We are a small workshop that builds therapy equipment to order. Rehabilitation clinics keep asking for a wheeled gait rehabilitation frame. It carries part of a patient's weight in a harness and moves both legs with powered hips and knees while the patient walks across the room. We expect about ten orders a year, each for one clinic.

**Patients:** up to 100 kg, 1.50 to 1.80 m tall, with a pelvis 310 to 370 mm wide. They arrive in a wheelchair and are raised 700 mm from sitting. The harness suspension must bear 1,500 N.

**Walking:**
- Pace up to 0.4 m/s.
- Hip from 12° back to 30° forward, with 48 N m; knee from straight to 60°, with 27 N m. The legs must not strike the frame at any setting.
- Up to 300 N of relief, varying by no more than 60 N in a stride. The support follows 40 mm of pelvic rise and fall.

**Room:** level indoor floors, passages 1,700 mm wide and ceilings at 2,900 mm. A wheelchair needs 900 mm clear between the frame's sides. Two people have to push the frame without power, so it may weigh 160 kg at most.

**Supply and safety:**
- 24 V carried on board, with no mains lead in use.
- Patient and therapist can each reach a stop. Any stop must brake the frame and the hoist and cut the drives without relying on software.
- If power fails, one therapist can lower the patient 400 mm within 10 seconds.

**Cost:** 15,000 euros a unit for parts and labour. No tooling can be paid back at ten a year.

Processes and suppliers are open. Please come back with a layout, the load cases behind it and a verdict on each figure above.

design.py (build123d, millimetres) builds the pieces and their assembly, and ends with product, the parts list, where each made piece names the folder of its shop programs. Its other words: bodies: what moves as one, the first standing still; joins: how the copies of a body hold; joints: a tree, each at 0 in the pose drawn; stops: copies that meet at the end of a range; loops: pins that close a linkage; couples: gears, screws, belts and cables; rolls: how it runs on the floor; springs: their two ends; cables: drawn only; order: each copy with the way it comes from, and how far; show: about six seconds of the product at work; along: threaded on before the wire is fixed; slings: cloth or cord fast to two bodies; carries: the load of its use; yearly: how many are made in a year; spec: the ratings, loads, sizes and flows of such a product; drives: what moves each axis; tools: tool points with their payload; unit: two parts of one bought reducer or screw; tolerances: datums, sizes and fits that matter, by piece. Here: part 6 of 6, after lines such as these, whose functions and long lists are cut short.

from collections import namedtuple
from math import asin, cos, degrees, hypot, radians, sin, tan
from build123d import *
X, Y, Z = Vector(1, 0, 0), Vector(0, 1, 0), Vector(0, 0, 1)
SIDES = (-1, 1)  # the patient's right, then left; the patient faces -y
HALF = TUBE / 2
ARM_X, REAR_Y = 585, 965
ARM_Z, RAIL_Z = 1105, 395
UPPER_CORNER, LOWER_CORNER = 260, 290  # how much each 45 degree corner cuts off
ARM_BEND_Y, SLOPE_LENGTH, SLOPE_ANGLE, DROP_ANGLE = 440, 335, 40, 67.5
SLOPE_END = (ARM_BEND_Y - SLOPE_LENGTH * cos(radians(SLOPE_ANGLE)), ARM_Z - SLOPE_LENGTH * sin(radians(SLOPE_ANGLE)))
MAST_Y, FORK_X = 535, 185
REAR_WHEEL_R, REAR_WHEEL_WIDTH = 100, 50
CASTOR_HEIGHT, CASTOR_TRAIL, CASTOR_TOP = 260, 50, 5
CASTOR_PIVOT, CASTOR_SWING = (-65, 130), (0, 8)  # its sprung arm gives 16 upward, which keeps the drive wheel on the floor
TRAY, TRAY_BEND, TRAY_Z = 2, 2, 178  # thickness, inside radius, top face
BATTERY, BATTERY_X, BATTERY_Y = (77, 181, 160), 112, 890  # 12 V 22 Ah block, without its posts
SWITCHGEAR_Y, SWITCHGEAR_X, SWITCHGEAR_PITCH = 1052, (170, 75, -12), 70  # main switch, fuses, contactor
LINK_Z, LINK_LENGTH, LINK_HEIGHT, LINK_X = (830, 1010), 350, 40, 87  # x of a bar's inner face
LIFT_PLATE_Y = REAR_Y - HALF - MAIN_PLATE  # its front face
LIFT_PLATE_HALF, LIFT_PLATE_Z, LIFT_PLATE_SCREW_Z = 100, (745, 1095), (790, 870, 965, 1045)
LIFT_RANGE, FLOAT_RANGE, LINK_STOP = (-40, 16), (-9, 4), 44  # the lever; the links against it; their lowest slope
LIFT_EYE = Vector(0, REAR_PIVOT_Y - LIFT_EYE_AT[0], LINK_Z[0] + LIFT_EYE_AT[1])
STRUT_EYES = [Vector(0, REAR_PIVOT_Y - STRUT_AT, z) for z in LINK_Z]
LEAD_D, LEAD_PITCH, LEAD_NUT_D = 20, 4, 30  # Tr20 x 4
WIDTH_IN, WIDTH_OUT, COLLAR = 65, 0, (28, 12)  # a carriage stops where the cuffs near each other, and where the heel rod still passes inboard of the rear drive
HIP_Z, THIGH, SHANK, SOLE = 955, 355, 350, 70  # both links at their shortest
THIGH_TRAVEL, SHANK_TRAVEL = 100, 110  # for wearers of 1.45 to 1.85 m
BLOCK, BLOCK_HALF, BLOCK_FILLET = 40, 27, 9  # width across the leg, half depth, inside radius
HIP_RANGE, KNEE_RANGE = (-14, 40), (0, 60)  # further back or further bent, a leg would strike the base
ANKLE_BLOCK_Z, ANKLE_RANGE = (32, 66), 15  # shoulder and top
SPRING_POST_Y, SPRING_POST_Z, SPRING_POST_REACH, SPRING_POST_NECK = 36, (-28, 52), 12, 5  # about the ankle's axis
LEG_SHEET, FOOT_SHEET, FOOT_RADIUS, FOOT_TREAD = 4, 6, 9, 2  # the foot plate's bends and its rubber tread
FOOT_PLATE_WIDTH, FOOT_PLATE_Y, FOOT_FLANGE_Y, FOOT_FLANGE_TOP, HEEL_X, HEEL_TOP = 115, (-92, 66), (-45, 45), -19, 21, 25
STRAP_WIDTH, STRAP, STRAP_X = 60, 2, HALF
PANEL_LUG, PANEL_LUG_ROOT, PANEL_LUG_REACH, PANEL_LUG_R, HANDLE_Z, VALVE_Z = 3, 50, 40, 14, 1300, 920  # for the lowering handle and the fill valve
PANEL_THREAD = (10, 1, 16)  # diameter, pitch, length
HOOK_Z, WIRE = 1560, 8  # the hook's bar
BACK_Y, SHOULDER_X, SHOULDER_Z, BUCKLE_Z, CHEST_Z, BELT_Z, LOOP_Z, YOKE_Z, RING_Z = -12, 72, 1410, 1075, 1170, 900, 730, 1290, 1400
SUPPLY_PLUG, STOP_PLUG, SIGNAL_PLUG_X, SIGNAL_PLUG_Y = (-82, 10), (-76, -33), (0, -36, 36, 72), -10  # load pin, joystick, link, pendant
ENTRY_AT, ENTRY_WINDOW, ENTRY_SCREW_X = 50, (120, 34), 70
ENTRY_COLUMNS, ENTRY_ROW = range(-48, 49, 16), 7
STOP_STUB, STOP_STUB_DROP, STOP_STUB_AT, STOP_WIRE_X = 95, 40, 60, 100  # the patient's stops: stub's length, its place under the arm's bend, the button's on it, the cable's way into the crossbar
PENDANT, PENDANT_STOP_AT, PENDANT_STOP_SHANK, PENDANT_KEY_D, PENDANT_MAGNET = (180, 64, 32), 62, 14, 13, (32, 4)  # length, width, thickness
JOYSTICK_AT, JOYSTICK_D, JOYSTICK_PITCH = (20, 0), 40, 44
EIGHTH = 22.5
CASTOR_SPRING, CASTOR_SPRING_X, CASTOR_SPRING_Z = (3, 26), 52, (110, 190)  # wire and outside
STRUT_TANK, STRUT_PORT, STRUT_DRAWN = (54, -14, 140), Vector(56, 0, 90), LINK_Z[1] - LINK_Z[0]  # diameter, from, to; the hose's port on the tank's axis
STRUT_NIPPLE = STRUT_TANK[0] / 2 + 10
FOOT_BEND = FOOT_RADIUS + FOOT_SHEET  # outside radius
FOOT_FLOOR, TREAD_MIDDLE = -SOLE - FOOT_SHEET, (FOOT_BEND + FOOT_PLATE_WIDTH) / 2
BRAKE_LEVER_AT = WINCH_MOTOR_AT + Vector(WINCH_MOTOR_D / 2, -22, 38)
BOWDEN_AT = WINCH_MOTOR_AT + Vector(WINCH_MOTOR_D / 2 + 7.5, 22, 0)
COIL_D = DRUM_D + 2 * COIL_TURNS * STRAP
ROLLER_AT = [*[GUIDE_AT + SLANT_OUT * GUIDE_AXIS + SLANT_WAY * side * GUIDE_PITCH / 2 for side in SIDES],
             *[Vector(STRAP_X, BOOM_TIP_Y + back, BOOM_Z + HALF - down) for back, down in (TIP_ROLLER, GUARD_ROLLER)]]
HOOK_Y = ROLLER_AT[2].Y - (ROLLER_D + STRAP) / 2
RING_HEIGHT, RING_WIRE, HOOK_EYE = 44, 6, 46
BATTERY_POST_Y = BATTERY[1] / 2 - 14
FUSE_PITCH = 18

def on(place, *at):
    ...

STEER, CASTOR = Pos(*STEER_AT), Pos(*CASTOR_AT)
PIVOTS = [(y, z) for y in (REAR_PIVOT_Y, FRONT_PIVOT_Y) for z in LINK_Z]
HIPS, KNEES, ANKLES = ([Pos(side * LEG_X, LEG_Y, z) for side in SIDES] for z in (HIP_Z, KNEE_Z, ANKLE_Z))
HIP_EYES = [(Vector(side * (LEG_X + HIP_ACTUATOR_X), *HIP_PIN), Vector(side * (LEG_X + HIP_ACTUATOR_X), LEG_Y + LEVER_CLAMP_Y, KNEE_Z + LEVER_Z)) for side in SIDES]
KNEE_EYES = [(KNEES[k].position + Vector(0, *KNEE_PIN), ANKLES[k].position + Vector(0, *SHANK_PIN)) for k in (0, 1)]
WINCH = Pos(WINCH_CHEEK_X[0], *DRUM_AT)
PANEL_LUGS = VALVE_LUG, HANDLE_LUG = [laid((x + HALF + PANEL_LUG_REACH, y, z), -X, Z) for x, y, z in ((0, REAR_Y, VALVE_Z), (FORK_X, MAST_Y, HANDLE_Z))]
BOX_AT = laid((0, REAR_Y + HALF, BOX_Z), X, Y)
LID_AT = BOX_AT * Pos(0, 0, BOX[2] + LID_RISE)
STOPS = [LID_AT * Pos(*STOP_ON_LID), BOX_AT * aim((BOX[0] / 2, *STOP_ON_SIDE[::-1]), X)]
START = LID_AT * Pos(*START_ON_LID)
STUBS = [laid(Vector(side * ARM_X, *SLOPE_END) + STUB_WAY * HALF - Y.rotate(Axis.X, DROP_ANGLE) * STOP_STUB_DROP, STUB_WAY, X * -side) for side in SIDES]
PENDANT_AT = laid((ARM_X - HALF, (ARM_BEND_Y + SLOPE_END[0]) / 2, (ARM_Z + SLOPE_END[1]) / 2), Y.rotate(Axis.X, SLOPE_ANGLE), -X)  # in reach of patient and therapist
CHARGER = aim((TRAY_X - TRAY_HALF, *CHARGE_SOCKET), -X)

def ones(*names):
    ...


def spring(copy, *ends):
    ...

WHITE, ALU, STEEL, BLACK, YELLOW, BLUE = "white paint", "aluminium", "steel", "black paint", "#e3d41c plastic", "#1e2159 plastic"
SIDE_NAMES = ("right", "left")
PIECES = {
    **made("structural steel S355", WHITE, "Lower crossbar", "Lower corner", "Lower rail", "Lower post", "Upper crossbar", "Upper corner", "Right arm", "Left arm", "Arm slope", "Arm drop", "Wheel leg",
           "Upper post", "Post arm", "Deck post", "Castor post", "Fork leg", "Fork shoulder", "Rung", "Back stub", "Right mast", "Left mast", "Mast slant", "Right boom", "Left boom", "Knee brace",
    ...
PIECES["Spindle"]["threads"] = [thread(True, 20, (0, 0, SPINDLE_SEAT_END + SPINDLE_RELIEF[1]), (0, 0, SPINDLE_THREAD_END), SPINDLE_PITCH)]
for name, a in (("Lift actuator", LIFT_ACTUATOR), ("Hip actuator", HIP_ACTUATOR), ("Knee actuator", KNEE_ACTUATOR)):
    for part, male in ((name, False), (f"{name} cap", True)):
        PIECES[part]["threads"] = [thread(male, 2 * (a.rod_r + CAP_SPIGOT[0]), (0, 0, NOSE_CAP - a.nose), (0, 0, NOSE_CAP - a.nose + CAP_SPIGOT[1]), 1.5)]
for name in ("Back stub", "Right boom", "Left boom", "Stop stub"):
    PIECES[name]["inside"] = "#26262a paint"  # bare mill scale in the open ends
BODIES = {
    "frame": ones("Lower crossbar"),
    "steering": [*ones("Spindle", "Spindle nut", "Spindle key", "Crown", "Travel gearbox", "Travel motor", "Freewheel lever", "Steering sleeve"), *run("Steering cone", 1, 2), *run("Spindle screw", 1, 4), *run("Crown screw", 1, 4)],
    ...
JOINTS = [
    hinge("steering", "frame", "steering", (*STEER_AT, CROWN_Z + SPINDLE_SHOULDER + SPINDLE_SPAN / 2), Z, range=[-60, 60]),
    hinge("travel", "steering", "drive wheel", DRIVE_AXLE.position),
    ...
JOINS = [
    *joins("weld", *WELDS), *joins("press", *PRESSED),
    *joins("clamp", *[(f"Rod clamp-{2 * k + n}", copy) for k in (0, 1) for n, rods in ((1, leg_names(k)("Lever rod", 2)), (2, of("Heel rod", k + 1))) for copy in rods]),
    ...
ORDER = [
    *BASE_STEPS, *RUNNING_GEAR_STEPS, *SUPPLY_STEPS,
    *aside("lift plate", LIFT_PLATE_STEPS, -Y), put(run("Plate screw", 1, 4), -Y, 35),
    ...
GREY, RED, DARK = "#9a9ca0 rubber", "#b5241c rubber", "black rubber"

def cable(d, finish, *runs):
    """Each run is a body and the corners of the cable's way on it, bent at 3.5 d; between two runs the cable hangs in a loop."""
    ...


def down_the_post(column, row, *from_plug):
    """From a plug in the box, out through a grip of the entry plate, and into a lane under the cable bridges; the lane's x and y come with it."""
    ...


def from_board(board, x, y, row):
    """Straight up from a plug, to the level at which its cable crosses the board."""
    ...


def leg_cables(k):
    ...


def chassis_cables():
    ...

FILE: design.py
def hose_and_release():
    """The hose from the fill valve to the strut's tank, and the Bowden cable from the lowering handle to the winch's brake, with its bare wire."""
    valve, handle = (on(lug, 0, 0, PANEL_LUG - PANEL_THREAD[2]) for lug in PANEL_LUGS)
    port, sheath, beside = STRUT_EYES[0] + STRUT_PORT + Y * STRUT_NIPPLE, on(WINCH, *BOWDEN_AT), LIFT_PLATE_HALF + 20
    return [
        cable(5, DARK, ("frame", valve, valve - Z * 45, (beside, valve.Y, valve.Z - 45), (beside, LIFT_PLATE_Y - 10, valve.Z - 10)), ("float strut", port + Y * 12, port)),
        cable(5, DARK, ("mast", handle, handle - Z * 60, (FORK_X + HALF + 3, MAST_Y, HANDLE_Z - 200), (FORK_X + HALF + 3, MAST_Y, sheath.Z - 50), sheath - Z * 50, sheath)),
        cable(1.5, STEEL, ("mast", sheath, sheath + Z * (BRAKE_LEVER_AT - BOWDEN_AT).Z)),
    ]


def to_the_pendant(way, apart):
    """Leaves the lane over the upper crossbar, and runs along the inside of the left arm; it hangs in a loop for the pendant to be taken in the hand."""
    (corners, lane), inside, z = way, HALF + 3, ARM_Z + apart
    corner = UPPER_CORNER + inside * tan(radians(EIGHTH))
    end = [on(PENDANT_AT, PENDANT[0] / 2 + out, apart, PENDANT[2] / 2) for out in (40, 18)]
    return [("frame", *corners, (*lane, ARM_Z + 75 + apart), (60, lane[1], ARM_Z + 60 + apart), (90, REAR_Y - inside, ARM_Z + 60 + apart), (130, REAR_Y - inside, z), (ARM_X - corner, REAR_Y - inside, z),
             (ARM_X - inside, REAR_Y - corner, z), (ARM_X - inside, 640, z), (ARM_X - 50, 600, z - 30), (ARM_X - 50, 570, z - 220), (ARM_X - 50, 490, z - 220), (ARM_X - 50, 470, z), *end)]


def to_the_arm(way, k):
    """Leaves the lane over the upper crossbar, and runs inside the tubes to the patient's stop."""
    (corners, lane), side, stub, over = way, SIDES[k], STUBS[k], ARM_Z + 80
    return ("frame", *corners, (*lane, over + 15), (side * 60, lane[1], over), (side * STOP_WIRE_X, REAR_Y, over), (side * STOP_WIRE_X, REAR_Y, ARM_Z), (side * (ARM_X - UPPER_CORNER), REAR_Y, ARM_Z),
            (side * ARM_X, REAR_Y - UPPER_CORNER, ARM_Z), (side * ARM_X, ARM_BEND_Y, ARM_Z), (side * ARM_X, *SLOPE_END), on(stub, -HALF, 0, 0), on(stub, STOP_STUB_AT, 0, -30), on(stub, STOP_STUB_AT, 0, HALF - 44))


def control_cables():
    """The stop circuit and the signals."""
    stop, side_stop, start = (on(place, 0, 0, -44) for place in (*STOPS, START))
    (switch, fuse, contactor), low, front, back = SWITCHGEAR_X, TRAY_Z + 14, SWITCHGEAR_Y - 27, SWITCHGEAR_Y + 27
    (feed, lane), (coil, _) = down_the_post(3, 1, stop, stop - Y * 15, stop + Vector(60, -15, 0)), down_the_post(3, 1, start, start - Y * 18, start + Vector(70, -18, 0))
    to_fuse, to_coil = [(fuse, 1003, 290), (fuse, 1003, low), (fuse, front, low)], [(contactor, 1000, 290), (contactor, 1000, low + 10), (contactor, front + 1, low + 10)]
    keys, halt = down_the_post(4, -1, *from_board(1, SIGNAL_PLUG_X[3], SIGNAL_PLUG_Y, -1)), down_the_post(4, -1, side_stop, side_stop - X * 25)
    return [
        cable(3, RED, ("frame", (switch - 13, back - 1, low - 6), (switch - 13, back + 20, low - 6), (fuse + 28, back + 20, low - 6), (fuse, back + 20, low), (fuse, back, low))),
        *[cable(d, GREY, ("frame", *way[:-3], *[Vector(corner) + X * apart for corner in (*way[-3:], (*lane, 340))], *end)) for d, apart, way, end in ((3, 2, feed, to_fuse), (4, -1.6, coil, to_coil))],
        cable(3, GREY, ("frame", stop + Z * 8, stop + Vector(0, -12, 8), side_stop + Vector(-25, -10, 6), side_stop + Vector(0, -10, 6))),
        cable(3, GREY, ("frame", start + Z * 8, start + Vector(0, -12, 8), side_stop + Vector(-25, -10, 12), side_stop + Vector(0, -10, 12))),
        cable(4, RED, ("frame", stop - Z * 8, stop + Vector(0, -22, -8), *reversed(from_board(1, STOP_PLUG[0] - 2, STOP_PLUG[1], -2)))),
        cable(3, RED, ("frame", *from_board(0, STOP_PLUG[0] + 4, STOP_PLUG[1], -2), *reversed(from_board(1, STOP_PLUG[0] + 4, STOP_PLUG[1], -2)))),
        *[cable(4, GREY, *to_the_pendant(way, apart)) for way, apart in ((keys, -2), (halt, 2))],
        *[cable(4, GREY, to_the_arm(halt, k)) for k in (0, 1)],
        cable(4, GREY, ("frame", *from_board(1, SIGNAL_PLUG_X[2], SIGNAL_PLUG_Y, -2), *reversed(from_board(0, SIGNAL_PLUG_X[2], SIGNAL_PLUG_Y, -2)))),
        cable(4, GREY, ("frame", *from_board(1, SIGNAL_PLUG_X[1], SIGNAL_PLUG_Y, 0), on(LID_AT, *JOYSTICK_AT, -52), on(LID_AT, *JOYSTICK_AT, -36))),
    ]

def supply_cables():
    minus, *link, plus = [Vector(BATTERY_X + s * BATTERY[0] / 2 + w * 20, BATTERY_Y + BATTERY_POST_Y, TRAY_Z + BATTERY[2] + 10) for s in SIDES for w in SIDES]
    (switch, fuse, contactor), low, high, stud = SWITCHGEAR_X, TRAY_Z + 14, TRAY_Z + 30, TRAY_Z + 58
    chassis_fuse, legs_fuse, _, charge_fuse, main_fuse = (fuse + FUSE_PITCH * way for way in range(-2, 3))
    front, back, before, behind = SWITCHGEAR_Y - 27, SWITCHGEAR_Y + 27, SWITCHGEAR_Y - 57, SWITCHGEAR_Y + 58
    (feed, feed_lane), (ground, ground_lane) = (down_the_post(column, -1, *from_board(1, SUPPLY_PLUG[0], SUPPLY_PLUG[1] + y, -1)) for column, y in ((5, -3.6), (6, 3.6)))
    legs, legs_lane = down_the_post(4, 1, *from_board(0, *SUPPLY_PLUG, 1), on(BOX_AT, 25, -30, ENTRY_AT + ENTRY_ROW))
    socket, fork = on(CHARGER, 0, 0, -13), Vector(legs_lane[0], 1040, 310)
    return [
        cable(8, RED, ("frame", *link)),
        cable(8, RED, ("frame", plus, plus + Y * 62, plus + Vector(0, 62, -45), (main_fuse, before, 255), (main_fuse, before, low), (main_fuse, front, low))),
        cable(8, RED, ("frame", (main_fuse, back, low), (main_fuse, behind, low), (switch + 13, behind, low), (switch + 13, back - 1, low))),
        cable(8, RED, ("frame", (switch - 13, back - 1, high), (switch - 13, behind + 12, high), (contactor - 13, behind + 12, stud), (contactor - 13, SWITCHGEAR_Y + 4, stud))),
        *[cable(6, RED, ("frame", (contactor + 13, SWITCHGEAR_Y + 4, z), (contactor + 13, behind - 6, z), (x, behind - 6, low), (x, back, low))) for x, z in ((chassis_fuse, stud - 4), (legs_fuse, stud + 2))],
        cable(6, RED, ("frame", *feed, (*feed_lane, 320), (chassis_fuse, before, 270), (chassis_fuse, before, low), (chassis_fuse, front, low))),
        cable(6, DARK, ("frame", *ground, (*ground_lane, 400), (minus.X, ground_lane[1] + 20, 385), minus + Y * 59, minus)),
        cable(9, DARK, ("frame", *legs, (*legs_lane, 380), fork + Z * 30, fork)),  # two cores, which part at its end
        cable(5, RED, ("frame", fork, fork - Z * 25, (legs_fuse, before, 250), (legs_fuse, before, low), (legs_fuse, front, low))),
        cable(5, DARK, ("frame", fork, fork - Z * 25, (minus.X - 7, 1015, fork.Z - 25), minus + Vector(-7, 49, 0), minus - X * 7)),
        cable(3, DARK, ("frame", (contactor + 8, front + 2, low), (contactor + 8, before, low), (minus.X + 7, before, 290), (minus.X + 7, before, minus.Z), minus + X * 7)),
        cable(3, RED, ("frame", socket, socket + X * 15, (socket.X + 30, before - 5, 300), (charge_fuse, before - 5, 270), (charge_fuse, before, low), (charge_fuse, front, low))),
        cable(3, RED, ("frame", (charge_fuse, back, low + 8), (charge_fuse, back + 14, low + 8), (main_fuse + 6, back + 14, low + 8), (main_fuse + 6, back, low + 8))),
        cable(3, DARK, ("frame", socket - Y * 2, socket + Vector(20, -2, 0), (0, before, socket.Z), (minus.X + 3, before, minus.Z - 25), (minus.X + 3, before, minus.Z + 2), minus + Vector(3, 0, 2))),
    ]


# Rails: 24 V from two 12 V 22 Ah batteries in series, on 16 mm2 leads through a 100 A fuse, the main switch and the contactor; from there on 6 mm2 leads through a 60 A fuse
#   to the chassis board (51 A if all its peaks meet) and through a 40 A fuse to the legs' board (40 A likewise). That rail feeds only the bridges, and a suppressor holds it under 38 V.
#   RUN, 24 V, 1.5 A, from the chassis board's stop plug through a 3 A fuse and the stop buttons, and on to the legs' board; it feeds the brakes, each through a 1 A fuse,
#   and the converters for 3.3 V, 1 A (controller, sensors) and 12 V (all gates).
#   29.5 V, 3 A from the charging socket through a 5 A fuse to the batteries.
# Each drive has one cable and its own fuse on the board: its motor pair ends on a bridge's XT30 plug (30 A peak), its sensor cores on the plug beside it.
# Chassis board: bridge 1 winch (12 A peak, 15 A fuse, Hall encoder, brake on output 1), 2 steering (5 A, 5 A fuse, angle sensor), 3 travel (27 A, 30 A fuse, Hall encoder,
#   brake on output 2), 4 hip height (6 A, 7.5 A fuse, potentiometer); its signal plugs take the load pin, the joystick, the serial link and the pendant.
# Legs' board: bridges 1 to 4 are right knee, right hip, left hip and left knee (10 A peak and a 10 A fuse each, potentiometers). End switches open the motors' own leads.
#   The boards are alike, so its plugs for brakes, load pin, joystick and pendant stay empty.
# The two stop buttons on the box, the two on the arms and the pendant's have two break contacts each. The first ones lie in series with the start button and the contactor's coil, behind the main switch and a 5 A fuse;
#   the contactor's auxiliary contact bridges the start button. The second ones lie in series in RUN. Any stop so closes both spring brakes, turns all gates off and opens the contactor
#   by its own contacts, whatever the controllers do and whatever the motors generate, until start is pressed again. There is no fan.
# Without power, the lowering handle lets the patient down to a chair in 7 s, the lift's lever lowers the mast, and the freewheel lever lets the frame be pushed.
CABLES = [
    {"d": STRAP, "finish": "#20222e plastic", "through": [["mast", [STRAP_X, HOOK_Y, ROLLER_AT[2].Z], [0, 0, -1]], ["harness", [STRAP_X, HOOK_Y, HOOK_Z + WIRE], [0, 0, -1]]]},
    *leg_cables(0), *leg_cables(1), *chassis_cables(), *hose_and_release(), *control_cables(), *supply_cables(),
]

# A stride in tenths, from mid-stance: hip, knee and ankle. The legs are set for a wearer of 1.70 m, and the mast rides on its float.
GAIT = [(0, 10, 8), (-9, 6, 11), (-14, 12, 6), (-8, 38, -8), (12, 60, 0), (22, 52, 0), (24, 20, 0), (19, 3, 0), (17, 14, -3), (9, 14, 5)]
WEARER, WEARER_WIDTH, WALKING_HEIGHT, STRIDE, SOLE_GAP = {"thigh": 62, "shank": 68}, -30, -7, 1100, 3.5


def leg_reach(hip, knee, ankle):
    """How far the lowest edge of a tread lies under the hip's axis."""
    thigh, shank, foot = (radians(angle) for angle in (hip, hip - knee, hip - knee + ankle))
    edge = max(y * sin(foot) for y in (FOOT_PLATE_Y[0], FOOT_PLATE_Y[1] - FOOT_BEND))
    return (THIGH + WEARER["thigh"]) * cos(thigh) + (SHANK + WEARER["shank"]) * cos(shank) + (FOOT_TREAD - FOOT_FLOOR) * cos(foot) + edge


def leg_angles(*legs):
    return {f"{side} {joint}": angle for side, leg in zip(SIDE_NAMES, legs) for joint, angle in zip(("hip", "knee", "ankle"), leg)}


def walking(tenth):
    legs = [GAIT[(tenth + ahead) % len(GAIT)] for ahead in (0, len(GAIT) // 2)]
    slope = degrees(asin((max(leg_reach(*leg) for leg in legs) + SOLE_GAP - HIP_Z) / LINK_LENGTH))
    return {**leg_angles(*legs), "hip height": WALKING_HEIGHT, "float": round(slope - WALKING_HEIGHT, 1), "travel": round(degrees(STRIDE * tenth / len(GAIT) / REAR_WHEEL_R))}


SHOW = [
    {"move": {"hip width": WEARER_WIDTH * 360 / LEAD_PITCH, "float": 0, **{f"{side} {link} length": length for side in SIDE_NAMES for link, length in WEARER.items()}}, "seconds": 0.9},
    {"move": {**walking(0), "winch": -90}, "seconds": 1},
    *[{"move": walking(tenth + 1), "seconds": 0.3, "steady": True} for tenth in range(len(GAIT))],
    {"move": {**leg_angles((0, 0, 0), (0, 0, 0)), "hip height": 8, "float": 0, "winch": 0, "steering": 35}, "seconds": 1.3},
]

product = {
    "name": "Wheeled gait rehabilitation frame",
    "yearly": 10,
    "pieces": PIECES,
    "bodies": BODIES,
    "joins": JOINS,
    "joints": JOINTS,
    "loops": [
        {"between": ["upper link", "mast"], "at": [0, *PIVOTS[3]], "axis": list(X)},
        {"between": ["lift actuator rod", "lift lever"], "at": list(LIFT_EYE), "axis": list(X)},
        {"between": ["float strut rod", "upper link"], "at": list(STRUT_EYES[1]), "axis": list(X)},
        *[{"between": [f"{side} {joint} actuator rod", f"{side} {link}"], "at": list(eyes[k][1]), "axis": list(X)}
          for k, side in enumerate(SIDE_NAMES) for joint, link, eyes in (("hip", "thigh", HIP_EYES), ("knee", "shank", KNEE_EYES))],
    ],
    "couples": [
        *[{"follows": f"{side} carriage", "drive": "hip width", "ratio": LEAD_PITCH / 360, "between": [f"Lead nut-{k + 1}", "Lead screw-1"], "unit": True} for k, side in enumerate(SIDE_NAMES)],
        {"follows": "strap lift", "drive": "winch", "ratio": radians(COIL_D + STRAP) / 2, "drum": "Strap coil-1"},
    ],
    "stops": [
        *[{"joint": f"{side} carriage", "at": at, "between": [f"Guide bush-{4 * k + bush}", f"Stop collar-{k + collar}"]}
          for k, side in enumerate(SIDE_NAMES) for at, bush, collar in ((-WIDTH_IN, 4 - 2 * k, 1), (WIDTH_OUT, 2 + 2 * k, 3))],
        *[{"joint": f"{side} {joint}", "at": at, "between": [f"Link head-{n}", f"Stop pin-{n}"]} for k, side in enumerate(SIDE_NAMES)
          for n, (joint, ends) in enumerate((("hip", HIP_RANGE), ("knee", KNEE_RANGE)), 2 * k + 1) for at in ends],
        *[{"joint": f"{side} ankle", "at": way * ANKLE_RANGE, "between": [f"Foot block-{k + 1}", f"Ankle block-{k + 1}"]} for k, side in enumerate(SIDE_NAMES) for way in SIDES],
        *[{"joint": f"{side} {link.lower()} length", "at": at, "between": [copy, f"{link} clamp-{k + 1}"]} for k, side in enumerate(SIDE_NAMES)
          for link, block, n, travel in (("Thigh", "Knee", 1, THIGH_TRAVEL), ("Shank", "Ankle", 3, SHANK_TRAVEL)) for at, copy in ((0, f"{block} block-{k + 1}"), (travel, f"Rod stop-{4 * k + n}"))],
        *[{"joint": "float", "at": at, "between": ones("Float strut rod", "Float strut")} for at in FLOAT_RANGE],
        *[{"joint": "castor spring", "at": at, "between": ones("Castor arm", "Castor fork")} for at in CASTOR_SWING],
    ],
    "springs": [
        *[spring(f"Ankle spring-{2 * k + n}", *[(f"{side} {link}", on(ANKLES[k], SIDES[k] * (BLOCK / 2 + SPRING_POST_REACH), way * SPRING_POST_Y, z)) for link, z in zip(("foot", "lower shank"), SPRING_POST_Z)])
          for k, side in enumerate(SIDE_NAMES) for n, way in enumerate(SIDES, 1)],
        *[spring(f"Castor spring-{n}", *[(body, on(CASTOR, side * CASTOR_SPRING_X, CASTOR_TRAIL, z)) for body, z in zip(("castor arm", "castor fork"), CASTOR_SPRING_Z)]) for n, side in enumerate(SIDES, 1)],
    ],
    "slings": [["Strap fall-1", "mast", "harness"]],
    "rolls": {"along": [0, -1, 0], "wheels": [["right wheel", "Front tyre-1"], ["left wheel", "Front tyre-2"], ["travel", "Drive tyre-1"], ["castor wheel", "Castor tyre-1"]], "driven_by": "travel"},
    # The rod actuators' torques are those at their shortest lever, their unloaded speeds those at their longest.
    "drives": [
        {"joint": "travel", "by": ["Travel gearbox-1", "Travel shaft-1"], "rated": 22, "peak": 45, "speed": 460, "brake": True},
        {"joint": "steering", "by": ["Steering gearbox-1", "Steering sleeve-1"], "rated": 20, "peak": 40, "speed": 30},
        {"joint": "hip height", "by": ["Lift actuator-1", "Lift actuator rod-1"], "rated": 720, "peak": 870, "speed": 2, "brake": True},  # no brake, but a self-locking screw
        {"joint": "winch", "by": ["Winch gearmotor-1", "Winch shaft-1"], "rated": 55, "peak": 80, "speed": 78, "brake": True},
        *[{"joint": f"{side} {joint.lower()}", "by": [f"{joint} actuator-{k + 1}", f"{joint} actuator rod-{k + 1}"], "rated": rated, "peak": peak, "speed": speed}
          for k, side in enumerate(SIDE_NAMES) for joint, rated, peak, speed in (("Hip", 55, 85, 100), ("Knee", 27, 40, 168))],
    ],
    "tools": [{"on": "Hook-1", "at": [STRAP_X, HOOK_Y, RING_Z + RING_HEIGHT], "payload_kg": 100}],
    "carries": [{"on": ["Hook-1"], "newtons": 1000}],
    "tolerances": {"together": [["Link tie", "Link bar"], ["Link tie", "Upper bar"]]},
    "cables": CABLES,
    "order": ORDER,
    "show": SHOW,
    "spec": {"size": [1515, None, 2430], "grams": 120000, "volts": 24,
             "loads": [{"on": "Hook-1", "newtons": 1500, "way": [0, 0, -1]}, {"joint": "right hip", "newton_metres": 48}, {"joint": "right knee", "newton_metres": 27}]},
}
